We run rooms where robots learn handling work at a table, and our own technicians repair the stations.
We need a bench-top two-arm manipulation station: two jointed arms, a hand on one, a gripper on the other, and a camera that watches both.

1. We take 150 stations a year. This is a premium product, and downtime hurts us more than price.
2. Frame, table and camera stand must fit within 1.4 m by 1.5 m. The station weighs at most 85 kg without its control cabinets.
3. The table measures at least 1.0 m by 0.65 m and bears 300 N anywhere. Both tools, pointing down, must reach the same spots over at least 450 mm of its middle line.
4. Each arm puts its tool mount 750 mm from its shoulder. Within that reach it carries 3 kg, tool included. Every joint turns at 120 degrees a second or faster, and the tool returns to a taught point within 0.2 mm.
5. An elbow can move aside while its tool stays still. The arms feel contact anywhere along their length.
6. Tool mounts follow ISO 9409-1-50-4-M6.
7. The gripper takes things 70 mm wide and holds them with 60 N. The hand has separately moving fingers and holds a loose 65 mm ball of 100 g.
8. If power fails, the arms stay up. A trapped person can still be freed by pushing an arm away.
9. Our cabinets feed each arm through one cable with an eight-pole M23 plug: 48 V at 8 A, up to 600 W for seconds, a CAN pair and two stop loops. We want no other supplies.
10. A technician can exchange a failed joint as a unit, with hand tools.
11. The rooms are dry and heated, and people work beside the arms.
12. The maker is a precision machine shop that assembles by hand. It can't pay for hardened dies at this volume.

## Design

**What a stretched arm asks of each joint**

An elbow that moves while the tool stands still needs one axis more than the six that place a tool, so each arm has seven. The upper arm is 316 mm long, the forearm 384 mm, with the elbow set 82.5 mm forward. Fully stretched, the flange stands 327 + 393 + 138 = 858 mm from the shoulder axis.

The worst load is the 0.8 kg gripper with 2.2 kg at its fingertips, arm level. The link masses are estimates.

| Axis | Steady torque, N m | Rated / peak |
|---|---|---|
| J1 | none from weight (vertical axis) | 40 / 87 |
| J2 | load 2.2 × 9.81 × 1.01 = 22, gripper 7, links 12.7 kg × 9.81 × 0.42 = 52; total 81 | 40 / 87 |
| J3 | J4's 38 + 10.9 kg × 9.81 × 0.0825; total 47 | 40 / 87 |
| J4 | load and gripper 19, links 7.9 kg × 9.81 × 0.24 = 19; total 38 | 40 / 87 |
| J5, J6 | load 2.2 × 9.81 × 0.295 = 6.4, gripper 1.4, wrist 1.8; total 10 | 7.8 / 12 |
| J7 | little, since the load hangs near its axis | 7.8 / 12 |

Two drive sizes cover this for short holds only, four large and three small in each arm. J2 has almost nothing left for acceleration at full stretch. A gear big enough for 81 N m would thicken the shoulder, so a balance spring must take at least 81 − 40 = 41 N m off J2 at full stretch. It can't help while the upper arm is upright and the forearm level, where J2 bears 47 N m like J3. J2 and J3 therefore need drives rated above 47 N m, J5 and J6 above 10; these weigh more, so all torques have to be worked out again, J4's first.

**Where two arms can meet**

| Choice | Taken | Rejected |
|---|---|---|
| Spacing of the arms | 850 mm | 700 mm: an elbow laid inward reaches about 380 mm, past the 350 mm midline. 1,200 mm: with 228 mm feet it is 1,428 mm wide |
| Gear | strain wave | planetary: 3 arc minutes of play is 0.75 mm at 858 mm |
| Drive in link | clamped between half shells | one-piece tubes: the drive can't come out sideways |
| Table top | 12 mm plywood, 7 kg | 12 mm aluminium, 28 kg: the station would weigh 100 kg |

With the tool pointing down and the wrist within 125 mm of shoulder height, an arm reaches 708 + 88 = 796 mm. On the midline that is √(796² − 425²) = 673 mm forward. The table begins at 102 mm, so about 570 mm is shared.

**One drive, built twice**

Gear, output, motor and electronics sit on one axis around a cable tube of 16 mm bore (small: 10 mm).

- Large motor: 1.05 N m × 120 = 126 N m before losses, for a peak of 87. Small motor: 0.2 × 100 = 20, for 12. Both turn at 3,000 rpm when the joints run at 150 and 180 degrees a second.
- A crossed roller bearing takes the bending, so the thin waist of the output shaft sees torque alone. In the large one, 22.4 mm outside and 18.5 mm inside, 87 N m gives 74 MPa. Strain gauges there feel contact.
- One magnetic ring turns with the motor. A second, on a tube from the output, tells which motor turn it is. One motor turn moves the flange 45 mm at full stretch, so the fine reading comes from the motor side.

**Getting a drive out again**

Both housings of a drive carry a trapezoidal groove. Ribs in the cast half shells wedge into it, and two blocks key each seat. If the blocks alone carried 87 N m, each would take 87 / (2 × 0.0465) = 935 N on about 27 mm², or 35 MPa. The halves stand 0.2 mm apart, so the screws pull on the ribs. J6 and J7 carry the wrist and flange on six M3 screws and a pin.

**Holding on without power**

A rigid catch would shock the gear and trap a person. Here a spring drops a pin between the arms of a star on the motor shaft, and the star slips at 0.7 N m (small: 0.19). At the large joint that is 84 N m, or about 117 N of sideways push at the wrist of a stretched arm. If each pin first lands on an arm of its star, J2 and J4 turn up to 1 degree and J6 up to 1.2 before they catch, so a stretched arm's flange may sink 15 + 9 + 3 = 27 mm. J2's star must be set anew, by test: well above the weight that the balance spring leaves it, yet low enough for a trapped person to lift the arm.

**Two different tools**

The gripper's pinion drives two racks, 40 mm each. Its motor gives 2 × 70 N × 0.012 m = 1.7 N m steadily. Soft ribbed fingers wrap round what they press. Lifting 2.2 kg at 70 N needs a friction of 0.15.

The hand has three fingers and a thumb with four servos each. At 0.3 N m a stretched finger of 147 mm presses with 2 N. A 100 g ball between finger and thumb then needs a friction of 0.25.

**Frame**

Two 160 × 40 mm slotted beams lie side by side under the 309 mm long foot plates, which overhang them by 34 mm in front. They and two table bearers bolt to two rails. The camera sits on a headset worn by a dummy head, on a tripod behind the arms.

**Materials and processes**

| Pieces | Material | Process and what it asks |
|---|---|---|
| Link shells | aluminium A356 | investment cast, seats milled; 4 mm walls, screw recesses cast in |
| Drive housings, flange | aluminium 6061-T6 | turned and drilled |
| Shafts | 42CrMo4 | turned |
| Clamp rings, star sleeves | 11SMnPb30 | turned |
| Brake stars | spring steel | laser cut, flat |
| Gripper frame | aluminium 6061-T6 | milled |
| Pinion; racks | steel C45; brass C360 | teeth cut |
| Hand parts, covers, grip | PA12 | powder printed, no moulds |
| Bumpers, fingers; key mat | TPU; silicone | moulded |
| Beams, rails, bearers | aluminium 6063-T6 | sawn profile; beams and bearers drilled |

Motors, gear sets, bearings, seals, solenoids, servos, ball guides, headset and camera are bought. The gear cups are short and made to order.

**Wires**

48 V and CAN run from board to board through the cable tubes. The bus twists over 138 mm in a large drive and 94 mm in a small one. The base board holds the fuse, two stop relays and a brake chopper. The tool socket is fused at 1 A, or 48 W. The hand's feed is fused at 12 A and 5 V, or 60 W, so it has its own supply and USB cable along the outside of the arm. A 48 to 5 V converter in the left arm's base must replace that supply and feed the camera through a USB hub; whether the arm's 8 A can spare this has to be worked out.

**Assembly and repair**

Each drive is built and closed on the bench. From the base outward, it is laid into a half shell and plugged in, and the other half is screwed on. Flange, bumpers and tools follow. To exchange a drive, a technician opens the shells round it, and at J6 and J7 also unscrews the wrist or flange from its output. The forearm inlay pulls off to show the screws beneath.

**Check against the brief**

| Need | Verdict |
|---|---|
| Space | met: 1.20 m by 1.36 m |
| Mass | 79 kg by estimate as drawn; still to be worked out with the changes I ask for, which may add 85 − 79 = 6 kg at most |
| Table | size met: 1.14 m by 0.77 m; 300 N puts 12 MPa in one bearer, against a yield of 170, but midway between the two at the table's side edge, about 15 MPa in a 150 mm wide strip of the plywood, whose grade must be chosen for that and its sag worked out |
| Shared zone | met: about 570 mm |
| Reach | met: 858 mm |
| 3 kg throughout | short holds within peak, to be tested; steady holds in the worst poses missed on J2, J3, J5 and J6 |
| Speed | 150 and 180 degrees a second by design; to be tested under load |
| Return within 0.2 mm | to be tested |
| Elbow moves aside | met: seven axes |
| Contact sensing | missed for a push that passes through the joint axes, as low on the shoulder; elsewhere gauges in all seven joints, sensitivity to be tested; a force sensor under each arm's foot must feel the pushes that the joints miss, without spoiling the 0.2 mm |
| Tool mount | sizes met on both arms: four M6 on 50 mm, 31.5 mm recess, 6 mm pin; the recess still needs its H7 fit |
| Gripper | 80 mm, met; 70 N at the racks, to be tested at the soft fingertips |
| Hand | to be tested |
| Power failure | missed at J2, whose spring and star have to be worked out: with 84 N m against 81 it may creep at full stretch, to be tested; lifting a loaded, stretched arm by its wrist takes (84 + 81) / 0.72 = 230 N, which is hard for a trapped person |
| One supply cable | plug and wires met for the arms, but four large joints at peak and full speed take 4 × 87 × 2.62 = 912 W, so moves must be kept within 600 W for seconds and 8 A steadily; missed for the hand, and for the camera, which a computer feeds over USB |
| Joint exchange | met: each drive comes out whole once M3 screws are undone, and at J7 the tool's M6 screws too; J2's balance spring needs a catch that locks it before the shells there are opened |
| Tooling | met: no hardened dies; aluminium ones bear 300 to 600 pieces a year |
| Cost | not costed |
| Camera | view of both tools not shown: its field, and what the arms hide, have to be worked out |
| People beside the arms | not shown: one joint alone can move a stretched flange at 2.62 × 0.858 = 2.2 m/s, and several together faster; safe speeds and contact forces must be set and measured before release |
| Dry, heated rooms | met: no part needs sealing against water |
| Downtime | life of gears and twisting wires still to be tested |

Weak spots, of which I accept only the bonded parts:
- The large gear's catalogue peak is just 87 N m; J2's torque in motion must be worked out with its new drive.
- At a peak grip of 140 N the gripper's deck could yield: it must be made thicker.
- The base board is screwed from below, so the arm must come off its plate to change it; screws from above must replace these.
- The keypad surround and wrist cap are bonded.
- The opening in the shoulder's leg reaches no brake pin: it must be closed.
- Encoder chip distances must be confirmed with the chip's maker before boards are ordered.

The model that follows has none of the changes I ask for above. All of them hold up its release, J2's spring and star first, because people work beside these arms.

design.py (build123d, millimetres) builds the pieces and their assembly, and ends with product, the parts list, where each made piece names the folder of its shop programs. Its other words: bodies: what moves as one, the first standing still; joins: how the copies of a body hold; joints: a tree, each at 0 in the pose drawn; couples: gears, screws, belts and cables; order: each copy with the way it comes from, and how far; show: about six seconds of the product at work; yearly: how many are made in a year; spec: the ratings, loads, sizes and flows of such a product; drives: what moves each axis; tools: tool points with their payload; harnesses: wires and cables with their ends, holds and runs, cut to length; tolerances: datums, sizes and fits that matter, by piece. Part 1 of 4:

FILE: design.py
"""Two-arm manipulation station: two seven-axis arms, a four-finger servo hand, a parallel gripper and a camera head."""
import math
from bisect import bisect
from functools import cache
from itertools import accumulate
from types import SimpleNamespace as Sizes

from build123d import *


# ---------------------------------------------------------------- axes
SHOULDER_HEIGHT, UPPER_ARM, FOREARM, ELBOW_OFFSET, WRIST_OFFSET, FLANGE_REACH = 333, 316, 384, 82.5, 88, 107
# Each axis: offset, length, twist, range, speed.
AXES = [(0, SHOULDER_HEIGHT, 0, (-166, 166), 150), (0, 0, -90, (-101, 101), 150), (0, UPPER_ARM, 90, (-166, 166), 150),
        (ELBOW_OFFSET, 0, 90, (-176, -4), 150), (-ELBOW_OFFSET, FOREARM, -90, (-166, 166), 180), (0, 0, 90, (-1, 215), 180),
        (WRIST_OFFSET, 0, 90, (-166, 166), 180)]
POSE = {"left": [27, -21, -5, -137.5, 0, 116, 61], "right": [-26.5, -22, 3, -139, -3.5, 111, -66]}
BASE_PITCH, PROFILE, PLATE_THICK = 850, 40, 12
BASE_Z = 2 * PROFILE + PLATE_THICK

# ---------------------------------------------------------------- skin
WALL, GAP = 4, 0.5  # shell wall; half the gap at a joint
BASE_SEAM, WRIST_SEAM, FLANGE_SEAM = 140, 15, 52
SHOULDER_LEG = SHOULDER_HEIGHT - BASE_SEAM
ELBOW_LEG = UPPER_ARM - SHOULDER_LEG
FOREARM_LEG = FOREARM - ELBOW_LEG
# A row is one section of a link: its two ends in the link's side view, its limits across that view, then in per cent
# the place of its widest line and the fullness at each end (55 is an ellipse, 90 nearly square).
BASE_ROWS = [((-154, -8), (72, -8), (-77, 77), 66, 80, 55), ((-153, 25), (67, 25), (-74, 74), 67, 80, 55),
             ((-149, 52), (62, 55), (-71, 71), 68, 80, 55), ((-135, 72), (59, 80), (-70, 70), 68, 80, 55),
             ((-106, 89), (57, 95), (-64, 64), 64, 70, 55), ((-77, 105), (56, 108), (-57, 57), 58, 60, 55),
             ((-59, 120), (55, 120), (-55, 55), 52, 55, 55), ((-55, 133), (55, 133), (-55, 55)), ((-55, 148), (55, 148), (-55, 55))]
SHOULDER_ROWS = [((55, -201), (-55, -201), (-55, 55)), ((55, -165), (-55, -165), (-55, 55)), ((55, -134), (-55, -136), (-55, 55)),
                 ((48, -111), (-57, -113), (-53, 53), 50, 57, 55), ((28, -94), (-63, -92), (-51, 51), 46, 66, 55),
                 ((8, -79), (-76, -70), (-49, 49), 44, 72, 55), ((-2, -66), (-99, -53), (-49, 49), 44, 72, 55),
                 ((-4, -59), (-125, -27), (-49, 49), 48, 68, 60), ((-3, -56), (-131, 11), (-50, 50), 53, 61, 63),
                 ((-1, -55), (-110, 43), (-52, 52), 54, 56, 59), ((2, -55), (-70, 52), (-54, 54), 51, 55, 55),
                 ((5, -55), (-30, 55), (-55, 55)), ((8, -55), (8, 55), (-55, 55))]
ELBOW_ROWS = [((55, -131), (-55, -131), (-55, 55)), ((55, -104), (-55, -96), (-55, 55)), ((55, -84), (-55, -62), (-55, 55)),
              ((56, -70), (-48, -36), (-52, 54), 50, 55, 58), ((60, -60), (-24, -20), (-43, 53), 50, 55, 62),
              ((69, -53), (6, -16), (-26, 52), 50, 58, 62), ((80, -45), (30, -6), (-12, 52), 50, 60, 60),
              ((88, -30), (50, 8), (-6, 52), 50, 60, 60)]
ELBOW_BARREL = [(55, 28), (53, 58), (50, 78), (43, 94), (33, 103), (0, 111)]  # radius, distance from the seam
ELBOW_BLEND, ELBOW_SCOOP = 10, 57
FOREARM_ROWS = [((-55, -269), (55, -269), (-55, 55)), ((-55, -235), (55, -235), (-55, 55)), ((-53, -203), (60, -205), (-53, 53)),
                ((-35, -178), (69, -180), (-46, 46), 52, 58, 60), ((0, -158), (78, -158), (-37, 37), 52, 64, 68),
                ((34, -134), (89, -130), (-31, 31), 50, 68, 74), ((51, -100), (101, -98), (-29, 29), 50, 70, 76),
                ((56, -68), (113, -62), (-30, 30), 50, 70, 72), ((50, -50), (126, -28), (-37, 37), 52, 62, 64),
                ((41, -45), (128, 12), (-42, 42), 55, 56, 62), ((32, -44), (105, 40), (-44, 44), 52, 55, 59),
                ((24, -44), (70, 44), (-44, 44)), ((15, -44), (36, 44), (-44, 44)), ((7, -44), (7, 44), (-44, 44))]
WRIST_ROWS = [((44, -60), (132, -60), (-44, 44)), ((44, -45), (132, -45), (-44, 44)), ((44, -28), (130, -28), (-42, 42)),
              ((40, -11), (133, -11), (-45, 45), 52, 55, 55), ((26, 14), (131, 14), (-43, 43), 59, 50, 55),
              ((12, 38), (128, 38), (-41, 41), 65, 44, 55), ((32, 53), (127, 51), (-40, 40), 59, 48, 55),
              ((47, 68), (125, 60), (-38, 38), 52, 56, 55), ((52, 81), (123, 67), (-37, 37), 50, 60, 55)]
WRIST_RADIUS, WRIST_COLLAR, WRIST_PILOT, WRIST_PLAY = 44, 46, 2, 0.08
NOSE_TIP, NOSE_RIM, NOSE_LEAN = 60, 30, 4  # the wrist's barrel runs out in a nose toward the last axis
BUMPER, INLAY, BOND = 2.6, 4, 0.15  # outer and inner faces of the grey bumpers, above the shell
BUMPER_START, BUMPER_OPENING = 59, 72
BUMPER_BEAD = (50.4, 73, 1)  # it snaps into a groove round the barrel: radius, distance from the seam, half width
INLAY_EDGE = [(66, -214), (57, -196), (65, -165), (83, -120), (97, -75), (84, -30), (72, 20), (70, 60)]
INLAY_WINDOW = [(9, -178), (-9, -180), (-13, -174), (-13, -148), (0, -138), (0, -98), (-13, -88), (-15, -55), (-27, -12), (27, -12), (14, -55), (11, -90)]
INLAY_EYE = 31
INLAY_PEGS, PEG_D, PEG_DEPTH = [(12, 61.5, -191), (17, 92, -112), (27, 112.5, -32)], 4, 4  # mouths of their holes, on each half of the forearm
PEG_SPOT, PEG_PAD = (6, 7), 9  # spot face at each mouth: diameter, height cleared; width of the pad that backs it
WRIST_CAP = [(0, 2.5), (9, 0), (17, -6), (23, -14)]  # height above the rim, size beyond the nose

# ---------------------------------------------------------------- shells
CLAMP_GRIP, CLAMP_BORE, SLEEVE_D = 12, 7.5, 4  # a clamp screw's seat from the parting, its counterbore, its threaded sleeve
LIP = (1.5, 5)  # a recess in the barrel's side is open from so far above its seat, and so wide
BOSS = [(0, 4.6), (10, 6.4), (60, 7.4)]  # height above the parting, radius
BLOCK = (10, 7.5, 16)  # insert block: across the parting, radial, axial
BLOCK_HOLE, BLOCK_CORNER = 4, 2.2  # its hole, from the groove's root; the corners of its pocket
FLANK, WEDGE = math.tan(math.radians(30)), 0.01  # each flank of a rib gives this much as the screws wedge it
PARTING = 0.1  # each half ends this far short of the link's middle, so that the screws draw on the ribs alone
UNLOCKING = [(-3.5, -139), (-5.5, -157), (5.5, -157), (3.5, -139)]  # opening in the shoulder's leg; it leads to no brake pin
RIM_SCREW = 48.5  # from the axis of a 110 mm link
SHOULDER_BOSSES = [(-54, 46), (-122, 8), (-59, -84), (18, -96)]
ELBOW_STEP, STEP_GAP = (-64, -60), 0.25  # heights at which the parting ramps from the leg's axis to the barrel's
ELBOW_LEG_BOSSES, ELBOW_DOME_BOSS = [(-RIM_SCREW, -74), (RIM_SCREW, -74)], (101, 20)
FOREARM_BOSSES = [(-43, -200), (51, -124), (65, -172), (100, -78), (104, 30)]
WRIST_BOSSES = [(119, 50), (46, 52)]
BASE_BOSSES = [(-58, 85), (58, 85), (-62, 12), (62, 12)]
PANEL_Y, PANEL_TOP = 64, 84  # the flat connector panel in each flank of the base
FOOT_Y, FOOT_THICK, FOOT_BACK, FOOT_FRONT, FOOT_WASHER = 95, 8, -146, 34, 1.6
FOOT_HOLES = [(x, y) for x in (-15, -135) for y in (-80, 80)]
FOOT_PINS, FOOT_PIN, FOOT_SLOT = [(FOOT_BACK / 2, y) for _, y in FOOT_HOLES[:2]], 6, 8  # one dowel stands in a hole, the other in a slot toward it
BASE_SOCKETS = [(-84, 44, 20, -1), (-34, 34, 12, -1), (-34, 34, 12, 1)]  # along, up, hole, flank
LIGHT_WIDTH, LIGHT_SPAN = 11, (12, 88)
BASE_BOARD_AT, BASE_BOARD, BASE_BOARD_HOLES = (-86, 0, 12), (92, 94), (82, 84)
BOARD_NUT, BOARD_SEAT = (4.2, 5.6, 1.5), 3.5  # broaching nut: shank, body, height; seat of its screw above the foot
BASE_PLUGS = [(-12, -24), (14, 20), (6, -20), (22, -17), (36, -27), (36, 29), (34, 14)]  # supply, arm, stop, enabling, lights, activation

# ---------------------------------------------------------------- joint drives
# Heights run along the joint's axis from the seam between its links, toward the motor. Radii unless named otherwise.
LARGE = Sizes(
    name="Large", gear=20, ratio=120, rated=40, peak=87, motor_amps=8, motor_torque=1.05,
    groove=18, band=8, root=44.5, tip=48.5, groove_half=3.2, waist=((39, -2), (33, -9)),
    spline_r=35, spline=(-1, 9), spline_circle=31, spline_count=12, spline_screw=16, cup_r=25.4, boss=(-20, -17), wave=(0, 8),
    race_in=30, race_out=38, race_width=8, neck_end=-29, sleeve=(19, 20), seal_r=23.5,
    screw=3, count=12, ring_circle=41.5, ring_thick=5, ring_screw=20, flange_screw=8,
    hub_screw=3, hub_circle=15, hub_r=18, hub_thick=6, abutment=3, cup_screw=12, floor_screw=10, dowel=(2.5, 8),
    twist_r=11.2, floor=(-58, -54), tube=(8, 9), bundle=3.3,
    cone=[(38, -32), (22.5, -55), (22.5, -58)], hollow=[(20.6, -54), (20.6, -52), (35, -30.5)],
    ball="6805", shaft_r=12.5, ball_mid=14.4, ball_r=18.5, ball_width=7, ball_z=13,
    stator_r=34.5, rotor_r=20.5, iron=(26, 40), winding=(22, 44), motor_r=37.5, motor_top=54.5,
    star_r=29, star_z=49.5, star_thick=1.9, pin_circle=27, spring=(27, 35, 130), pole=1.5, magnet_r=18, post_circle=30, board_r=41,
    grams=Sizes(spline=135, cup=45, wave=85, race_in=48, race_out=57, stator=170, rotor=70))
SMALL = Sizes(
    name="Small", gear=14, ratio=100, rated=7.8, peak=12, motor_amps=1.5, motor_torque=0.2,
    groove=14, band=6.5, root=33, tip=36.5, groove_half=2.5, waist=((28.5, -0.5), (22, -4.5)),
    spline_r=25, spline=(3.6, 9.6), spline_circle=22, spline_count=6, spline_screw=10, cup_r=17.8, boss=(-8.4, -6), wave=(3, 9),
    race_in=20, race_out=25.5, race_width=5, neck_end=-22.5, sleeve=(11.6, 12.5), seal_r=16,
    screw=2.5, count=8, ring_circle=29.5, ring_thick=4, ring_screw=16, flange_screw=8,
    hub_screw=2, hub_circle=9.3, hub_r=11.2, hub_thick=4, abutment=2, cup_screw=8, floor_screw=6, dowel=(2, 6),
    twist_r=7.2, floor=(-31, -28), tube=(5, 6), bundle=2.6,
    cone=[(26.5, -31)], hollow=[(14, -28), (14, -24), (23.5, -24)],
    ball="6803", shaft_r=8.5, ball_mid=9.95, ball_r=13, ball_width=5, ball_z=12,
    stator_r=22.2, rotor_r=13.5, iron=(21.5, 29.5), winding=(18, 33), motor_r=25.5, motor_top=38,
    star_r=21.7, star_z=33.7, star_thick=1.52, pin_circle=19.8, spring=(19, 25, 50), pole=1.28, magnet_r=14.5, post_circle=21.5, board_r=33,
    grams=Sizes(spline=44, cup=16, wave=33, race_in=14, race_out=16, stator=55, rotor=18))
DRIVES = [LARGE] * 4 + [SMALL] * 3
SEAMS = [-SHOULDER_LEG, 0, -ELBOW_LEG, 0, -FOREARM_LEG, -WRIST_SEAM, FLANGE_SEAM]
CLOCKS = [0, 0, 0, 180, 180, 180, -90]  # turns each board's inlet toward the harness that feeds it
EDGE, PRESS, SEAT, SLIP = 0.3, 0.02, 0.005, 0.02  # broken edge; on the radius: press fit, bearing seat, pilot or bond
CENTRE = 0.005  # on the radius of the two pilots between wave generator and circular spline, which may run 0.02 out in all
COVER_THICK, COVER_SPIGOT, FLANGE_THICK, ROD_HEIGHT, BOARD_THICK, MAGNET_THICK, MAGNET_GAP = 3, 1.5, 3, 9, 1.6, 2.5, 1.4
# An encoder chip (iC-MU150, iC-MU) has two rows of Hall cells, one each side of its middle. The row at its pin 1 end reads the ring's outer,
# master track, whose poles have the chip's own length; the other row reads the nonius track inside it.
POLE_PAIRS, HALL_ROWS, CHIP_GRID = 32, 3.6, 0.25  # pairs on the master track; from row to row; the board's placing grid
POST_ANGLES, COVER_ANGLES, BRAKE_ANGLE, LEAD_ANGLE = (50, 170, 290), (30, 150, 270), 110, 210
BRAKE_PIN, BRAKE_STROKE = 4, 2.8
SOLENOID, SOLENOID_FOOT, SOLENOID_HOLES = (9, 11, 15), 1.4, [(x, y) for x in (-2.3, 2.3) for y in (-8, 8)]
OUTPUT_CIRCLE, OUTPUT_COUNT = 20, 6  # screws by which a small drive carries the wrist or the flange
OUTPUT_DOWEL, OUTPUT_DOWEL_ANGLE, HUB_DOWELS = (3, 10), 90, (90, 180, 270)
DOWEL_ROOM = 0.03  # output housing and flange are reamed so much over the dowels onto which they slip
DOWEL_POSITION, REGISTER_POSITION = 0.02, 0.03  # zones in which a pin hole and a second register lie to the first register
TIE_ANGLE, TIE_HEIGHT = 170, 12  # the post to which the bus is tied, above the joint board
LEAD_NOTCH, SPANNER_SLOT = 7, (4, 1.5)
# Radius and angle of each socket on a joint board: bus in, bus out with the gauge, motor, brake, keypad.
BOARD_PLUGS = {"Large": [(30, 255), (29, 350), (31, 210), (33, 145)], "Small": [(25, 255), (24, 350), (21.5, 210), (27, 145), (25, 78)]}
BUNDLE, SQUEEZE, DRAW = 2.6, 0.25, 0.2  # bore that grips the gripper's cable; rubber in its seat; gap that leaves a screw room to draw

# ---------------------------------------------------------------- flange, grip and keypad
# Tool face: ISO 9409-1-50-4-M6.
TOOL_D, TOOL_RECESS, TOOL_CIRCLE, TOOL_PIN = 63, 31.5, 50, 6
FLANGE_SHOULDER, FLANGE_PORT, GRIP_ANGLE = 98, 90, 45
GRIP_SIDE, GRIP_HALF = [(25, 61), (58, 61), (90, 73), (90, 95), (25, 95)], 29
GRIP_SCREWS = [(33, -20), (33, 20)]
GRIP_TAB, GRIP_SEAT = 5.5, 3.5
SWITCH_AT, SWITCH_D, SWITCH_DEPTH, PLUNGER_D, SWITCH_TRAVEL = (68, 19, 82), 12, 11, 8, 5  # an enabling switch under each pad
KEYS = [(0, 0, 11, 11), *((13 * x, 13 * y, 11 - 2 * abs(x), 11 - 2 * abs(y)) for x, y in ((1, 0), (0, 1), (-1, 0), (0, -1))),
        (-23.5, 0, 7, 11), (-18, 15, 8, 8), (-18, -15, 8, 8)]  # place and size of each key
KEY_SWITCH, KEYPAD_THICK, KEYPAD_BOARD, KEYPAD_BOARD_R, KEYPAD_POSTS = 2.3, 3.5, -5.5, 27, [(14, -15), (14, 15)]
KEYPAD_PLUG = (6, 0)

# ---------------------------------------------------------------- hand
# The hand's x runs along the fingers, z out of its back. A servo's z is its axis, its tail lies toward -x.
SERVO_TAIL, SERVO_NOSE, SERVO_HALF, SERVO_FACE, HORN_FACE, HORN_D, HORN_CIRCLE = 24.5, 9.5, 10, 11.5, 14.5, 16, 6
SERVO_HOLE, SERVO_SOCKET = (22.5, 8), (-16, 5.4)
CHEEK, FORK, FORK_R, EASE, PILOT = 2, 2.5, 9, 0.2, 1.6  # printed walls, their play, the hole for a 2 mm tapping screw
FINGER_PITCH, KNUCKLE_AT, PALM_DEPTH = 45.5, 55, 22
KNUCKLE, KNUCKLE_RISE, SWING, MIDDLE, TIP = 38, 13.5, (15, -15.5), 36, 58
THUMB_AT, THUMB_SWING, THUMB_MIDDLE, THUMB_TIP = (-47, 26), (0, -18.5), 49.5, 62
FINGER_RANGES = [(-18, 128), (-60, 60), (-29, 108), (-21, 117)]
THUMB_RANGES = [(-20, 120), (-27, 140), (-69, 109), (-77, 108)]
HAND_POSE = {"ring": (-7, -58, 56, 36), "middle": (-6, -30, 56, 36), "index": (16, -17, 48, 24), "thumb": (0, 40, 0, 45)}
PALM = [(30, -60), (30, 60), (-22, 60), (-22, 1), (-63, 1), (-63, -60)]
CRADLE_HEEL = (-38, -4.2)
PALM_FLOOR, PALM_TOP, PALM_PILLARS = (-13, -10.2), 12, [(12, 50), (12, -32), (-44, -32), (-15, 50)]
ADAPTER = [(22, -38), (22, 58), (-22, 58), (-22, 10), (-51, 4), (-51, -38)]
ADAPTER_PIN = -135  # angle of the flange's pin
LIMITER = (6.4, 9, 4)  # steel sleeve that takes a flange screw's load off the plastic
CRADLE_FOOT = [(-31.5, -7), (-31.5, 7)]
HAND_BOARD_AT, HAND_BOARD, HAND_BOARD_HOLES = (-14, -34, -7), (38, 44), [(-15, -18), (15, 18)]
HAND_PLUGS = [(-3, -14), (-13, -9), (11, -17), (11, -10), (11, -3), (11, 4)]  # supply, USB, fingers

# ---------------------------------------------------------------- gripper
# The gripper's z runs from the flange toward the fingertips
GRIPPER_HALF, GRIPPER_DEPTH, GRIPPER_WALL, STROKE, OPENING = 102, 66, 2.5, 40, 38
GRIPPER_END = [(-29, 2), (29, 2), (29, 24), (19, GRIPPER_DEPTH), (-19, GRIPPER_DEPTH), (-29, 24)]
COUPLING_THICK, COUPLING_SCREWS = 8, [(x, y) for x in (-8, 8) for y in (-22, 22)]
COUPLING_SPIGOT = TOOL_RECESS - 0.08  # its play lets the dowel find the flange's pin hole
FRAME_HALF, FRAME_END, FRAME_POST, BRIDGE_THICK, DECK = 14, 92, 82, 4.5, (38, 42)
COVER_SCREWS = [(y, z) for y in (-87, 87) for z in (18, 30)]
RAIL, RAIL_SCREWS, CARRIAGE_AT, CARRIAGE_HOLES, SLIDE_Z = (14, 94), (27, 47, 67, 87), 34, [(x, y) for x in (-7.5, 7.5) for y in (-8, 8)], (52, 57.3)  # MGN9H guide
MODULE, PINION_TEETH, RACK_Z, RACK_SPAN, RACK_BACK, RACK_SCREWS = 1, 24, (46, 51.5), (-46, 38), 17.5, [(15.3, 16), (15.3, 34)]
RACK_GAPS, RACK_LEDGE, KEYWAY = range(-14, 3), 13.3, (2, 4)  # DIN 6885 key: width, reach from the axis
RACK_ROOM = 0.5  # from a rack's back to the cover
GRIP_FORCE, FINGER_SPEED = (70, 140), 50  # N steady and at most; mm a second
MOTOR_SCREWS, GRIPPER_BOARD_AT, GRIPPER_BOARD, GRIPPER_BOARD_HOLES = [(x, y) for x in (-8, 8) for y in (-28, -14)], (0, 47, 32.4), (26, 60), [(-9, -26), (9, 26)]
GRIPPER_PLUGS, GRIPPER_INLET = [(3, -25), (-3, 26)], 77
LUG, LUG_SCREWS = (11, 8, 16, 80), [(-6, 72), (6, 72)]  # half width, from, to, end
FIN_DRAFT = 0.7
FIN, FIN_WIDTH, FIN_WALL, FIN_RIBS, FIN_BOLTS = [(0, 82), (30, 82), (30, 118), (24, 126), (4, 200), (0, 200)], 24, 2, range(106, 192, 8), [(9, 92), (21, 92)]
HOLDER, HOLDER_HALF = [(0, 67), (22, 67), (32, 80), (32, 126), (27, 128), (22, 102), (0, 102)], 16

# ---------------------------------------------------------------- station
BEAM_LENGTH, BEAM_SLOTS, BEAM_AT = 1200, 4, (20, 180)
RAIL_X, RAIL_SPAN, BEARER_AT, BEARER_LENGTH = 545, (-870, 260), (-130, -840), 1130
BOLT_SEAT = (17, 13)  # counterbore for a washer on the solid core, under the slot: diameter, depth
PLATE_R, PLATE_FRONT, PLATE_BACK, PLATE_SCREWS = 114, 94, -215, [(x, y) for x, half in ((40, 30), (-80, 30), (-160, 70)) for y in (-half, half)]
TABLE = (1140, -870, -102)
TABLE_SCREWS = [(x, y) for x in (-500, 500) for y in BEARER_AT]
STUD_PITCH, STUDS, STUD_PLATE_AT, BRICK = 30, (12, 12), (79, -668), 35
BALL_AT, BALL_D, CARTON_AT, CARTON, BASKET_AT, BASKET = (-29, -410), 65, (-186, -450), (68, 250, 190), (-31, -625), (150, 175, 103)
BASKET_PLATES, BASKET_PLATE_Z = [(70, 24, 1, 1), (48, 16, 2, 6)], 66  # width, height, standing out, corner
LIFTS = {"ball": (0, -72, 171), "block": (0, 0, 90)}
TRIPOD_AT, TRIPOD_HUB, TRIPOD_SPREAD, TRIPOD_TOP = (-57, 345), 240, 125, 300
TRIPOD_STUD = 6.35  # 1/4-20 UNC
HEAD_AT, HEAD_TILT, HEAD = (5, 32, 456), 44, (87, 100)
VISOR_WINDOWS, VISOR_SEAM, SEAM = [(x, -14) for x in (-33, 0, 33)], 122, 1
HEAD_BAND = [(20.1, -11), (120, 10), (120, 62), (20.1, 11)]
VISOR, CAMERA, CAMERA_AT, CAMERA_SCREWS = (92, 50, 84, 160), (90, 25, 25), (0, -160, 66), (-22.5, 22.5)

X, Y, Z = Vector(1, 0, 0), Vector(0, 1, 0), Vector(0, 0, 1)
CUT, COMMON = Mode.SUBTRACT, Mode.INTERSECT
PITCH = {2: 0.4, 2.5: 0.45, 3: 0.5, 4: 0.7, 5: 0.8, 6: 1, 8: 1.25}
CLEAR = {2: 2.2, 2.5: 2.7, 3: 3.4, 4: 4.5, 6: 6.6, 8: 9}
CAP_HEAD = {2: (3.8, 1.5), 2.5: (4.5, 2), 3: (5.5, 2.5), 4: (7, 3), 6: (10, 5), 8: (13, 6)}  # ISO 4762: head, key


# ================================================================ features
def block(x0, x1, y0, y1, z0, z1, r=0, along=Axis.Z):
    """A box between its faces, with the edges along one axis (or all, with None) rounded."""
    box = Solid.make_box(abs(x1 - x0), abs(y1 - y0), abs(z1 - z0), Plane((min(x0, x1), min(y0, y1), min(z0, z1))))
    return box.fillet(r, box.edges().filter_by(along) if along else box.edges()) if r else box


def rod(a, b, d):
    a, b = Vector(a), Vector(b)
    return Solid.make_cylinder(d / 2, (b - a).length, Plane(a, z_dir=b - a))


def slab(plane, corners, start, end, r=0):
    """An outline drawn on a plane, from start to end along its normal."""
    face = Face(Wire.make_polygon([(*p, start) for p in corners]))
    return plane.location * Solid.extrude(face.fillet_2d(r, face.vertices()) if r else face, (0, 0, end - start))


def polar(r, angle, z=0):
    return Vector(r * math.cos(math.radians(angle)), r * math.sin(math.radians(angle)), z)


def spaced(count, first=0):
    return [first + 360 * k / count for k in range(count)]


def annulus(r0, r1, z0, z1):
    return [(r0, z0), (r1, z0), (r1, z1), (r0, z1)]


def broken(profile, edge=EDGE):
    """The half section of a turned piece, anticlockwise, with its outside corners chamfered."""
    points = [Vector(p) for p in profile]
    if sum(a.cross(b).Z for a, b in zip(points, points[1:] + points[:1])) < 0:
        points.reverse()
    out = []
    for a, b, c in zip(points[-1:] + points, points, points[1:] + points[:1]):
        u, v = (b - a).normalized(), (c - b).normalized()
        size = min(edge, 0.4 * (b - a).length, 0.4 * (c - b).length)
        out += [b - u * size, b + v * size] if edge and b.X and u.cross(v).Z > 0.95 else [b]
    return [(p.X, p.Y) for p in out]


def spun(profile, edge=EDGE):
    return Solid.revolve(Face(Wire.make_polygon([(r, 0, z) for r, z in broken(profile, edge)])), 360, Axis.Z)


def hole(at, along, d, depth, kind="drill"):
    """kind: drill, ream and tap run through; blind tap, blind ream and flat (a counterbore) end at depth."""
    return Sizes(at=Vector(at), along=Vector(along), d=d, depth=depth, kind=kind)


def drill(holes):
    tools = []
    for h in holes:
        steps = [(0, -0.01), (h.d / 2, -0.01), (h.d / 2, h.depth)]
        if h.kind == "blind tap":
            steps += [((h.d - PITCH[h.d]) / 2, h.depth + z) for z in (0, 3 * PITCH[h.d])]
        if h.kind == "blind ream":
            steps += [(h.d / 2 - 0.1, h.depth + z) for z in (0, 1)]
        tools.append(Plane(h.at, z_dir=h.along).location * Rot(0, 0, 20) * spun([*steps, (0, steps[-1][1])], 0))
    if tools:
        add(tools, mode=CUT)


def finished(builder, **features):
    """The piece, carrying the features that its programs need."""
    piece = Part(builder.part.solids())
    vars(piece).update(features)
    return piece


def plan(builder):
    """The outline of a prismatic piece's largest level face."""
    return builder.faces().filter_by(Plane.XY).sort_by(SortBy.AREA)[-1].outer_wire()


def turned(profile, holes=(), cuts=()):
    """A piece that is revolved, then drilled and notched."""
    with BuildPart() as piece:
        with BuildSketch(Plane.XZ):
            Polygon(*broken(profile), align=None)
        revolve(axis=Axis.Z)
        drill(holes)
        if cuts:
            add(cuts, mode=CUT)
    return finished(piece, profile=broken(profile), holes=list(holes))


def cap_screw(d, length):
    head, key = CAP_HEAD[d]
    with BuildPart() as screw:
        add(spun([(0, -length), (d / 2, -length), (d / 2, 0), (head / 2, 0), (head / 2, d), (0, d)], 0))
        with BuildSketch(Plane.XY.offset(d)):
            RegularPolygon(key / 2, 6, major_radius=False)
        extrude(amount=-0.55 * d, mode=CUT)
    return finished(screw)


def tapping_screw(d, length):
    with BuildPart() as screw:
        add(spun([(0, -length), (0.1 * d, -length), (d / 2, 0.8 * d - length), (d / 2, 0), (0.95 * d, 0), (0.95 * d, 0.5 * d), (0.65 * d, 0.83 * d), (0, 0.83 * d)], 0))
        add([Rot(0, 0, a) * block(-d / 2, d / 2, -0.1 * d, 0.1 * d, 0.4 * d, d) for a in (0, 90)], mode=CUT)
    return finished(screw)


# ================================================================ sculpted bodies
def fair_rows(rows, count):
    """Rows at even steps, on fair curves through the given ones."""
    flat = [(*r[0], *r[1], *r[2], *(r[3:] or (50, 55, 55))) for r in rows]
    steps = [(math.dist(a[:2], b[:2]) + math.dist(a[2:4], b[2:4])) / 2 for a, b in zip(flat, flat[1:])]
    rates = [[(v - u) / h for u, v in zip(a, b)] for a, b, h in zip(flat, flat[1:], steps)]
    slopes = [rates[0], *([(p + q) / 2 if p * q else 0 for p, q in zip(a, b)] for a, b in zip(rates, rates[1:])), rates[-1]]
    run, out = [0, *accumulate(steps)], []
    for i in range(count):
        s = run[-1] * i / (count - 1)
        k = min(bisect(run, s), len(steps)) - 1
        t, h = (s - run[k]) / steps[k], steps[k]
        out.append([(1 + 2 * t) * (1 - t) ** 2 * a + t * (1 - t) ** 2 * h * p + t * t * (3 - 2 * t) * b + t * t * (t - 1) * h * q
                    for a, b, p, q in zip(flat[k], flat[k + 1], slopes[k], slopes[k + 1])])
    for _ in range(2):
        out = [out[0], *([(u + 2 * v + w) / 4 for u, v, w in zip(*three)] for three in zip(out, out[1:], out[2:])), out[-1]]
    return out


def row_points(row, view, seam, each=10):
    """Points round one section; view holds the two axes of the side view and the one across it."""
    au, av, bu, bv, w0, w1, widest, full_a, full_b = row
    points = []
    for i in range(4 * each):
        turn = math.pi / 2 * (seam + i / each)
        along, across = math.cos(turn), math.sin(turn)
        swell = 1 + ((full_b if along > 0 else full_a) - 55) / 190 * math.sin(2 * turn) ** 2
        f = widest / 100 + swell * along * (1 - widest / 100 if along > 0 else widest / 100)
        w = (w0 + w1) / 2 + (w1 - w0) / 2 * swell * across
        points.append(view[0] * (au + (bu - au) * f) + view[1] * (av + (bv - av) * f) + view[2] * w)
    return points


def sculpt(rows, view, grow=0.0, count=44, seam=1):
    """A smooth solid through the rows, its surface moved outward by grow."""
    grid = [row_points(row, view, seam) for row in fair_rows(rows, count)]
    first, around = grid[0], len(grid[0])
    way = math.copysign(1, (first[1] - first[-1]).cross(grid[1][0] - first[0]).dot(first[0] - first[around // 2]))
    net = []
    for i, ring in enumerate(grid):
        square = (ring[around // 4] - ring[0]).cross(ring[around // 2] - ring[0])
        points = []
        for j, point in enumerate(ring):
            along = grid[min(i + 1, count - 1)][j] - grid[max(i - 1, 0)][j]
            if i in (0, count - 1):
                along = square * square.dot(along)
            points.append(point + (ring[(j + 1) % around] - ring[j - 1]).cross(along).normalized() * way * grow)
        net.append(points + points[:1])
    side = Face.make_surface_from_array_of_points(net, tol=0.05, min_deg=3, max_deg=3)
    ends = [Face(Wire([edge])) for edge in side.edges() if (edge @ 0 - edge @ 1).length < 0.001]
    return Solid(Shell([side, *ends])).fix()


@cache
def base_skin(grow=0.0):
    return sculpt(BASE_ROWS, (X, Z, Y), grow, 30, 2)


@cache
def shoulder_skin(grow=0.0):
    return sculpt(SHOULDER_ROWS, (Y, Z, X), grow)


@cache
def forearm_skin(grow=0.0):
    return sculpt(FOREARM_ROWS, (Y, Z, X), grow)


@cache
def wrist_skin(grow=0.0):
    return sculpt(WRIST_ROWS, (X, Y, Z), grow, 32, 3)


ELBOW_AXIS = Plane((ELBOW_OFFSET, 0, 0), x_dir=(1, 0, 1), z_dir=Y)


@cache
def elbow_barrel(grow=0.0):
    with BuildPart() as barrel:
        with BuildSketch(Plane.XZ):
            with BuildLine():
                crown = Spline(ELBOW_BARREL, tangents=[(0, 1), (-1, 0)], mode=Mode.PRIVATE)
                side = Spline([crown @ (k / 10) + (crown % (k / 10)).cross(Z) * grow for k in range(11)], tangents=[(0, 1), (-1, 0)])
                Polyline(side @ 1, (0, -80), ((side @ 0).X, -80), side @ 0)
            make_face()
        revolve(axis=Axis.Z)
    return ELBOW_AXIS * barrel.part.solid()


@cache
def elbow_skin():
    leg, barrel = sculpt(ELBOW_ROWS, (X, Z, Y), 0, 30, 2), elbow_barrel()
    body = leg + barrel
    return body.solid().fillet(ELBOW_BLEND, new_edges(leg, barrel, combined=body))


def nose_outline(grow, z):
    with BuildSketch(Plane.XY.offset(z)) as outline:
        top, tip = polar(WRIST_RADIUS + grow, 90 - NOSE_LEAN), NOSE_TIP + grow
        corner = top.Y - (tip - top.X) * math.tan(math.radians(NOSE_LEAN))
        with BuildLine():
            ThreePointArc(top, (-top.length, 0), (top.X, -top.Y))
            Polyline(top, (tip, corner), (tip, 8 - corner), (top.X, -top.Y))
        make_face()
        fillet(outline.vertices().group_by(Axis.X)[-1], 22 + grow * 0.7)
    return outline.sketch.face()


# ================================================================ link shells
# Each link is two castings, or three at the elbow. Their ribs wedge into the grooves of the drives as the halves are screwed together.
# With stock, a function gives the raw casting.
def seat(drive, at, inward, pull=X, reach=None):
    return Sizes(drive=drive, plane=Plane(at, x_dir=pull, z_dir=inward), reach=reach or drive.tip + 4.5)


BASE_SEATS = [seat(LARGE, (0, 0, BASE_SEAM), -Z, reach=75)]
SHOULDER_SEATS = [seat(LARGE, (0, 0, -SHOULDER_LEG), Z), seat(LARGE, (0, 0, 0), -Y)]
ELBOW_SEATS = {d.name: [seat(d, (0, 0, -ELBOW_LEG), Z, reach=53), seat(LARGE, (ELBOW_OFFSET, 0, 0), Y)] for d in (LARGE, SMALL)}
FOREARM_SEATS = [seat(SMALL, (0, 0, -FOREARM_LEG), Z, reach=53), seat(SMALL, (0, WRIST_SEAM, 0), Y, reach=42)]
WRIST_SEATS = [seat(SMALL, (WRIST_OFFSET, -FLANGE_SEAM, 0), Y, Z, 42)]


def rib_half(d, r):
    return d.groove_half + (r - d.root) * FLANK + WEDGE


def seat_rib(s, stock):
    d = s.drive
    crest, full = d.root + 0.5, rib_half(d, d.tip + 0.5)
    side = [(crest, rib_half(d, crest + 2 * stock)), (d.tip + 0.5 - 2 * stock, full), (s.reach, full + (s.reach - d.tip) / 30)]
    return s.plane.location * Rot(0, 0, 20) * spun([(r, d.groove - w) for r, w in side] + [(r, d.groove + w) for r, w in side[::-1]], 0)


def seat_screws(s, offset=None):
    return [s.plane.from_local_coords((0, way * (offset or s.drive.root + BLOCK_HOLE), s.drive.groove)) for way in (1, -1)]


def block_pockets(s):
    across, radial, axial = BLOCK[0] + 2 * PARTING, BLOCK[1] + 0.1, BLOCK[2] + 0.1
    d = s.drive
    return [s.plane.location * block(-across / 2, across / 2, way * (d.root - 4), way * (d.root + radial), d.groove - axial / 2, d.groove + axial / 2, BLOCK_CORNER, Axis.X) for way in (1, -1)]


def boss(at, pull=X):
    side = [(r, h) for h, r in BOSS]
    return Plane(at, z_dir=pull).location * Rot(0, 0, 20) * spun([(0, -side[-1][1]), *((r, -h) for r, h in side[:0:-1]), *side, (0, side[-1][1])], 0)


def clamp_holes(points, out, height=40):
    return [h for p in points for h in (hole(p, out, SLEEVE_D + 0.1, CLAMP_GRIP + 1), hole(Vector(p) + out * height, -out, CLAMP_BORE, height - CLAMP_GRIP, "flat"))]


def side_slots(points, way):
    """They open the recesses at a link's rim to the side, so that no feather edge is left."""
    return [block(way * CLAMP_GRIP, way * 42, p.Y, 1.5 * p.Y, p.Z - 0.4 * CLAMP_BORE, p.Z + 0.4 * CLAMP_BORE) for p in points]


def blunt_lips(points):
    """Each takes the thin tip off the lip that a recess leaves where it runs out of the barrel's side."""
    start, width = CLAMP_GRIP + LIP[0], LIP[1]
    return [Pos(p.X, p.Y) * block(start, 42, -width / 2, width / 2, p.Z, 1.5 * p.Z, 0.4 * width) for p in points]


def half_shell(link, out, beyond, seats, holes, stock, slots=(), milled=()):
    """One casting of a link: the hollow link less all that lies beyond its parting. The screws' recesses are cast."""
    cast_in = lambda h: h.kind == "flat" and h.along == -out
    recesses = [rod(h.at, h.at + h.along * h.depth, h.d) for h in holes if cast_in(h)] + list(slots)
    holes = [h for h in holes if not cast_in(h)]
    with BuildPart() as shell:
        add(link.wall)
        add(beyond, mode=CUT)
        add(recesses, mode=CUT)
        if not stock:
            add([*milled, *(pocket for s in seats for pocket in block_pockets(s))], mode=CUT)
            drill(holes)
    return finished(shell, link=link, out=out, beyond=beyond, recesses=recesses, seats=seats, holes=holes)


def hollowed(outside, room):
    return Sizes(outside=outside, room=room, wall=outside - room)


def parting_face(way, stock):
    return -way * stock if stock else way * PARTING


def past_middle(way, stock):
    return block(parting_face(way, stock), -way * 300, -300, 300, -300, 300)


@cache
def base_link(stock=0):
    panels = lambda inset: [slab(Plane.YZ, [(way * (PANEL_Y - inset), -20), (way * (PANEL_Y - inset), PANEL_TOP + inset), (way * 110, PANEL_TOP + 30), (way * 110, -20)], -200, inset - 6) for way in (1, -1)]
    with BuildPart() as outside:
        add(base_skin())
        add(panels(0), mode=CUT)
        add([slab(Plane.XY, [(FOOT_BACK, way * 40), (FOOT_BACK, way * FOOT_Y), (4, way * FOOT_Y), (FOOT_FRONT + 14, way * 40)], -5, FOOT_THICK, 6) for way in (1, -1)])
        add([block(-200, 200, -200, 200, -stock, -30), block(-200, 200, -200, 200, BASE_SEAM - GAP, 200)], mode=CUT)
    with BuildPart() as room:
        add(base_skin(-WALL))
        add(panels(WALL), mode=CUT)
        add(seat_rib(BASE_SEATS[0], stock), mode=CUT)
        add([rod((-16, y, z), (50, y, z), 12.6) for y, z in BASE_BOSSES], mode=CUT)
        add([block(-10, 70, way * (PANEL_Y - WALL + 0.5), way * 90, -20, 100) for way in (1, -1)], mode=CUT)
        x, y, z = BASE_BOARD_AT
        add(block(-170, x + BASE_BOARD[0] / 2 + 2, -90, 90, -20, WALL), mode=CUT)
        add([rod((p.X, p.Y, 0), p, 9) for p in base_posts()], mode=CUT)
    return hollowed(outside.part, room.part)


def base_posts():
    return [Vector(BASE_BOARD_AT) + (u * BASE_BOARD_HOLES[0] / 2, v * BASE_BOARD_HOLES[1] / 2, 0) for u in (1, -1) for v in (1, -1)]


def light_notches():
    return [block(-10, LIGHT_WIDTH + BOND, way * (PANEL_Y + 1), way * 90, LIGHT_SPAN[0] - BOND, LIGHT_SPAN[1] + BOND) for way in (1, -1)] + \
           [block(-10, LIGHT_WIDTH - 3, way * 50, way * 90, LIGHT_SPAN[0] + 12, LIGHT_SPAN[1] - 14) for way in (1, -1)]


def make_base_front(stock=0):
    holes = clamp_holes(seat_screws(BASE_SEATS[0]), X) + clamp_holes([(0, *p) for p in BASE_BOSSES], X, 52)
    return half_shell(base_link(stock), X, [past_middle(1, stock), *light_notches()], BASE_SEATS, holes, stock, side_slots(seat_screws(BASE_SEATS[0]), 1))


def dowel_slot():
    with BuildSketch() as slot:
        with Locations(FOOT_PINS[1]):
            SlotOverall(FOOT_SLOT, FOOT_PIN, rotation=90)
    return slot.sketch.face()


def make_base_rear(stock=0):
    holes = clamp_holes(seat_screws(BASE_SEATS[0]), -X) + [hole((0, *p), -X, 3, 9.5, "blind tap") for p in BASE_BOSSES]
    holes += [hole((x, y, 0), Z, CLEAR[8], FOOT_THICK + 0.1) for x, y in FOOT_HOLES]
    holes.append(hole((*FOOT_PINS[0], 0), Z, FOOT_PIN, FOOT_THICK + 0.1, "ream"))
    holes += [hole((p.X, p.Y, 0), Z, d, depth, kind) for p in base_posts() for d, depth, kind in ((CLEAR[3], p.Z + 0.1, "drill"), (6, BOARD_SEAT, "flat"))]
    holes += [hole((x, flank * PANEL_Y, z), Y * -flank, d + 0.5, WALL + 1) for x, z, d, flank in BASE_SOCKETS]
    return half_shell(base_link(stock), -X, past_middle(-1, stock), BASE_SEATS, holes, stock, side_slots(seat_screws(BASE_SEATS[0]), -1),
                      [Solid.extrude(dowel_slot(), Z * (FOOT_THICK + 0.1))])


@cache
def shoulder_link(stock=0):
    with BuildPart() as outside:
        add(shoulder_skin())
        add([block(-90, 90, -90, 90, GAP - SHOULDER_LEG, -300), rod((0, -GAP, 0), (0, 20, 0), 114)], mode=CUT)
    with BuildPart() as room:
        add(shoulder_skin(-WALL))
        add([seat_rib(s, stock) for s in SHOULDER_SEATS], mode=CUT)
        add([boss((0, *p)) for p in SHOULDER_BOSSES], mode=CUT)
        add(block(-60, 60, -LARGE.groove - 6.3, 6.3 - LARGE.groove, -55, -30, 2, Axis.X) - rod((0, 0, 0), (0, -40, 0), 2 * LARGE.tip + 6), mode=CUT)
    return hollowed(outside.part, room.part)


SHOULDER_SCREWS = [p for s in SHOULDER_SEATS for p in seat_screws(s)] + [Vector(0, *p) for p in SHOULDER_BOSSES]


def shoulder_shell(way, stock):
    beyond = [past_middle(way, stock), slab(Plane.XZ, UNLOCKING, 45, 70, 1.5)]
    return half_shell(shoulder_link(stock), X * way, beyond, SHOULDER_SEATS, clamp_holes(SHOULDER_SCREWS, X * way, 50), stock)


def make_shoulder_front(stock=0):
    return shoulder_shell(1, stock)


def make_shoulder_rear(stock=0):
    return shoulder_shell(-1, stock)


def bumper_bead(grow):
    r, middle, half = BUMPER_BEAD
    side = [(r - grow, half + grow), (r + 2, half + 1.5 + grow)]
    return ELBOW_AXIS.location * spun([(x, middle - z) for x, z in side] + [(x, middle + z) for x, z in side[::-1]], 0)


@cache
def elbow_link(size, stock=0):
    scoop = lambda grow: rod((ELBOW_OFFSET, -90, 0), (ELBOW_OFFSET, GAP + grow, 0), 2 * (ELBOW_SCOOP + grow))
    with BuildPart() as outside:
        add(elbow_skin())
        add([scoop(0), block(-99, 99, -99, 99, GAP - ELBOW_LEG, -300), bumper_bead(0.05)], mode=CUT)
    with BuildPart() as room:
        add(sculpt(ELBOW_ROWS, (X, Z, Y), -WALL, 30, 2))
        add(scoop(WALL), mode=CUT)
        add(elbow_barrel(-WALL) - block(0, 200, -8, -100, -90, 90))
        add([seat_rib(s, stock) for s in ELBOW_SEATS[size]], mode=CUT)
        add([*(boss((0, *p)) - block(34, 90, -99, 99, -150, 0) for p in ELBOW_LEG_BOSSES), boss((ELBOW_OFFSET, *ELBOW_DOME_BOSS))], mode=CUT)
    return hollowed(outside.part, room.part)


def elbow_screws(size):
    """Those of the leg, those of the barrel, and the one over the neck, which has its thread in the shell."""
    leg, barrel = ELBOW_SEATS[size]
    neck, crown = seat_screws(barrel)
    return [*seat_screws(leg, RIM_SCREW), *(Vector(0, *p) for p in ELBOW_LEG_BOSSES)], [crown, Vector(ELBOW_OFFSET, *ELBOW_DOME_BOSS)], neck


def past_step(way, stock):
    low, high = (z - way * STEP_GAP for z in ELBOW_STEP)
    x = parting_face(way, stock)
    return slab(Plane.XZ, [(x, -200), (x, low), (x + ELBOW_OFFSET, high), (x + ELBOW_OFFSET, 100), (-way * 200, 100), (-way * 200, -200)], -200, 200)


def elbow_shell(size, stock):
    leg, barrel, neck = elbow_screws(size)
    holes = clamp_holes(leg + barrel, -X, 42) + [hole(neck - X * (BLOCK[0] / 2 + PARTING), -X, 3, 9.5, "blind tap")]
    return half_shell(elbow_link(size, stock), -X, past_step(-1, stock), ELBOW_SEATS[size], holes, stock, side_slots(leg, -1))


def leg_cover(size, stock):
    beyond = [past_step(1, stock), block(70, 200, -200, 200, ELBOW_STEP[1] - 1, 100)]
    screws = elbow_screws(size)[0]
    return half_shell(elbow_link(size, stock), X, beyond, ELBOW_SEATS[size][:1], clamp_holes(screws, X, 42), stock, side_slots(screws, 1))


def make_elbow_shell(stock=0):
    return elbow_shell("Large", stock)


def make_elbow_cover(stock=0):
    return leg_cover("Large", stock)


def make_forearm_root_shell(stock=0):
    return elbow_shell("Small", stock)


def make_forearm_root_cover(stock=0):
    return leg_cover("Small", stock)


def make_barrel_cover(stock=0):
    _, barrel, neck = elbow_screws("Large")
    return half_shell(elbow_link("Large", stock), X, Pos(ELBOW_OFFSET, 0) * past_middle(1, stock), ELBOW_SEATS["Large"][1:], clamp_holes([*barrel, neck], X, 42), stock,
                      blunt_lips([barrel[0], neck]))


def peg_pads():
    """Each runs out to the wall along the die's pull."""
    half = PEG_PAD / 2
    return [block(way * (x - half), way * 60, y - PEG_DEPTH, y + 20, z - half, z + half, 2, Axis.X) for x, y, z in INLAY_PEGS for way in (1, -1)]


@cache
def forearm_link(stock=0):
    with BuildPart() as outside:
        add(forearm_skin())
        add([block(-90, 90, -90, 90, GAP - FOREARM_LEG, -300), rod((0, WRIST_SEAM + GAP, 0), (0, 0, 0), 114)], mode=CUT)
    with BuildPart() as room:
        add(forearm_skin(-WALL))
        add([seat_rib(s, stock) for s in FOREARM_SEATS], mode=CUT)
        add([boss((0, *p)) for p in FOREARM_BOSSES], mode=CUT)
        add(peg_pads(), mode=CUT)
    return hollowed(outside.part, room.part)


FOREARM_SCREWS = [*seat_screws(FOREARM_SEATS[0], RIM_SCREW), *seat_screws(FOREARM_SEATS[1]), *(Vector(0, *p) for p in FOREARM_BOSSES)]

def forearm_shell(way, stock):
    holes = clamp_holes(FOREARM_SCREWS, X * way, 42)
    for x, y, z in INLAY_PEGS:
        holes += [hole((way * x, y + PEG_SPOT[1], z), -Y, *PEG_SPOT, "flat"), hole((way * x, y, z), -Y, PEG_D, PEG_DEPTH + 3)]
    return half_shell(forearm_link(stock), X * way, past_middle(way, stock), FOREARM_SEATS, holes, stock)


def make_forearm_lower(stock=0):
    return forearm_shell(1, stock)


def make_forearm_upper(stock=0):
    return forearm_shell(-1, stock)


WRIST_FLOOR = -WRIST_SEAM - SMALL.floor[0]  # the face that bolts to the sixth drive
WRIST_SCREWS = [*seat_screws(WRIST_SEATS[0]), *(Vector(*p, 0) for p in WRIST_BOSSES)]
KEYPAD_PLANE = Plane((Vector(WRIST_ROWS[-1][0]) + Vector(WRIST_ROWS[-1][1])) / 2, x_dir=Vector(WRIST_ROWS[-1][1]) - Vector(WRIST_ROWS[-1][0]),
                     z_dir=Z.cross(Vector(WRIST_ROWS[-1][1]) - Vector(WRIST_ROWS[-1][0]))).offset(-1)


@cache
def wrist_link(stock=0):
    with BuildPart() as outside:
        add(wrist_skin())
        add([block(0, 200, GAP - FLANGE_SEAM, -99, -99, 99), KEYPAD_PLANE.location * block(-60, 60, -60, 60, 0, 20)], mode=CUT)
        extrude(nose_outline(0, NOSE_RIM), amount=-NOSE_RIM - 2)
        add(rod((0, 0, -20), (0, 0, 2), 2 * WRIST_RADIUS))
        add(rod((0, 0, GAP - WRIST_SEAM), (0, 0, -60), 2 * WRIST_COLLAR + 0.4), mode=CUT)
    with BuildPart() as room:
        add(wrist_skin(-WALL))
        add(spun([(0, -60), (WRIST_RADIUS + 6.5, -60), (WRIST_RADIUS + 6.5, 2), (WRIST_RADIUS - 1, 8), (WRIST_RADIUS - 1, WRIST_FLOOR + 5), (0, WRIST_FLOOR + 5)], 0), mode=CUT)
        add([seat_rib(WRIST_SEATS[0], stock), *(boss((*p, 0), Z) for p in WRIST_BOSSES)], mode=CUT)
        extrude(nose_outline(-WALL, WRIST_FLOOR + 5), amount=20)
        pilot, floor = SMALL.cone[0][0] + WRIST_PLAY - stock, WRIST_FLOOR - stock
        add(spun([(0, -25), (SMALL.tip + 3, -25), (SMALL.tip + 2, WRIST_FLOOR - WRIST_PILOT), (pilot, WRIST_FLOOR - WRIST_PILOT), (pilot, floor), (14, floor), (14, floor + 8), (0, floor + 8)], 0))
    return hollowed(outside.part, room.part)


def past_wrist(way, stock):
    barrel = rod((0, 0, -99), (0, 0, 9), 2 * WRIST_COLLAR + (0 if way > 0 else 0.8))
    side = block(-200, 200, -200, 200, parting_face(way, stock), -way * 90)
    return side - barrel if way > 0 else side + barrel


def make_wrist_housing(stock=0):
    holes = clamp_holes(WRIST_SCREWS, Z, 36) + [hole(polar(OUTPUT_CIRCLE, a, WRIST_FLOOR), Z, CLEAR[3], 5.1) for a in spaced(OUTPUT_COUNT)]
    holes.append(hole(polar(OUTPUT_CIRCLE, -OUTPUT_DOWEL_ANGLE, WRIST_FLOOR), Z, OUTPUT_DOWEL[0], 5.1, "ream"))
    return half_shell(wrist_link(stock), Z, past_wrist(1, stock), WRIST_SEATS, holes, stock)


def make_wrist_side(stock=0):
    return half_shell(wrist_link(stock), -Z, past_wrist(-1, stock), WRIST_SEATS, clamp_holes(WRIST_SCREWS, -Z, 36), stock)


def make_threaded_sleeve():
    with BuildPart() as sleeve:
        add(spun([(0, -5), (1.5, -5), (1.5, -16), (SLEEVE_D / 2, -16), (SLEEVE_D / 2, 0), (3, 0), (3, 2.5), (0, 2.5)], 0))
        with BuildSketch(Plane.XY.offset(2.5)):
            RegularPolygon(1.25, 6, major_radius=False)
        extrude(amount=-1.8, mode=CUT)
    return finished(sleeve)


def make_washer():
    return turned(annulus(4.2, 8, 0, FOOT_WASHER))


def make_insert_block():
    across, radial, axial = BLOCK
    holes = [hole((0, BLOCK_HOLE, across / 2), -Z, SLEEVE_D + 0.2, across + 0.1)]
    with BuildPart() as piece:
        add(block(-axial / 2, axial / 2, 0, radial, -across / 2, across / 2))
        fillet(piece.edges().filter_by(Axis.Z).group_by(Axis.Y)[-1], BLOCK_CORNER + 0.1)
        drill(holes)
    return finished(piece, holes=holes, outline=plan(piece))


# ================================================================ bumpers, lights, flange, grip, keypad
def laid_on(outside, *under, windows=()):
    """A soft cover: its outside less what lies under it."""
    with BuildPart() as cover:
        add(outside)
        for solid in (*under, *windows):
            add(solid, mode=CUT)
    return finished(cover, outside=outside, under=under, windows=windows)


def make_elbow_bumper():
    with BuildPart() as bumper:
        add(elbow_barrel(BUMPER))
        add(rod((ELBOW_OFFSET, 0, 0), (ELBOW_OFFSET, 120, 0), BUMPER_OPENING), mode=CUT)
        # A skirt covers the neck, with two slots for cable ties.
        skirt = spun([(50, 55), (68, 55), (67.8, 62), (59, 66), (50, 79)], 0) & slab(Plane.XY, [(-20, -50), (-72, -26), (-72, 26), (-20, 50)], 50, 90)
        add(ELBOW_AXIS.location * (skirt - [Rot(0, 0, a) * block(62.5, 65, -6, 6, 50, 90, 1.2) for a in (161, 199)]))
        # A notch in each side of the rim leaves the dome's screw open.
        (y, z), half = ELBOW_DOME_BOSS, CLAMP_BORE / 2
        add(slab(Plane.YZ, [(y - half, z - half), (y + 12, z - half - 2), (y + 12, z + half + 2), (y - half, z + half)], 0, 2 * ELBOW_OFFSET, 3), mode=CUT)
    return laid_on(bumper.part, block(-50, 200, -100, BUMPER_START, -120, 120), elbow_barrel(BOND) - bumper_bead(0))


def make_forearm_inlay():
    with BuildPart() as behind:
        with BuildSketch(Plane.YZ):
            with BuildLine():
                edge = Spline(INLAY_EDGE)
                Polyline(edge @ 1, (INLAY_EDGE[-1][0], 90), (-80, 90), (-80, -300), (90, -300), (90, INLAY_EDGE[0][1] - 8), edge @ 0)
            make_face()
        extrude(amount=90, both=True)
    window = slab(Plane.XZ, INLAY_WINDOW, -160, 0, 3) + rod((0, 0, 0), (0, 160, 0), 2 * INLAY_EYE)
    tight = PEG_D / 2 + SQUEEZE / 2
    peg = spun([(0, -PEG_DEPTH), (tight - 0.6, -PEG_DEPTH), (tight, 1 - PEG_DEPTH), (tight + 0.1, PEG_SPOT[1]), (0, PEG_SPOT[1])], 0)
    pegs = [Plane((way * x, y, z), z_dir=Y).location * peg for x, y, z in INLAY_PEGS for way in (1, -1)]
    return laid_on(forearm_skin(INLAY), behind.part, forearm_skin(BOND) - pegs, windows=[window])


def make_wrist_bumper():
    rim = NOSE_RIM + BOND
    with BuildPart() as cap:
        loft([nose_outline(grow, rim + z) for z, grow in WRIST_CAP])
    with BuildPart() as room:
        loft([nose_outline(grow - 4.5, rim + z) for z, grow in WRIST_CAP])
    return laid_on(cap.part, block(-99, 99, -99, 99, 0, rim), room.part, wrist_skin(0.6))


def make_wrist_lid():
    top, grow = NOSE_RIM + BOND + WRIST_CAP[-1][0], WRIST_CAP[-1][1]
    with BuildPart() as lid:
        loft([nose_outline(grow - inset, top + z) for z, inset in ((0, 2), (1.6, 3.2), (2.8, 7))])
        loft([nose_outline(grow - inset, top + z) for z, inset in ((0, 4.7), (-0.5, 3.6), (-2.5, 5.2))], ruled=True)  # barb under the soft rim
    return finished(lid)


def make_light_window():
    low, high = LIGHT_SPAN
    with BuildPart() as window:
        with BuildSketch(Plane.YZ):
            Polygon((PANEL_Y + 1, low), (PANEL_Y + 14, low), (PANEL_Y + 8, high - 7), (PANEL_Y + 4, high), (PANEL_Y + 1, high), align=None)
        extrude(amount=LIGHT_WIDTH / 2, both=True)
    return finished(window)


def make_light_strip():
    with BuildPart() as strip:
        add(block(-2.5, 2.5, -1, 0, -22, 22))
        add(block(-2.5, 2.5, -3, -1, -22, -16))
    return finished(strip)
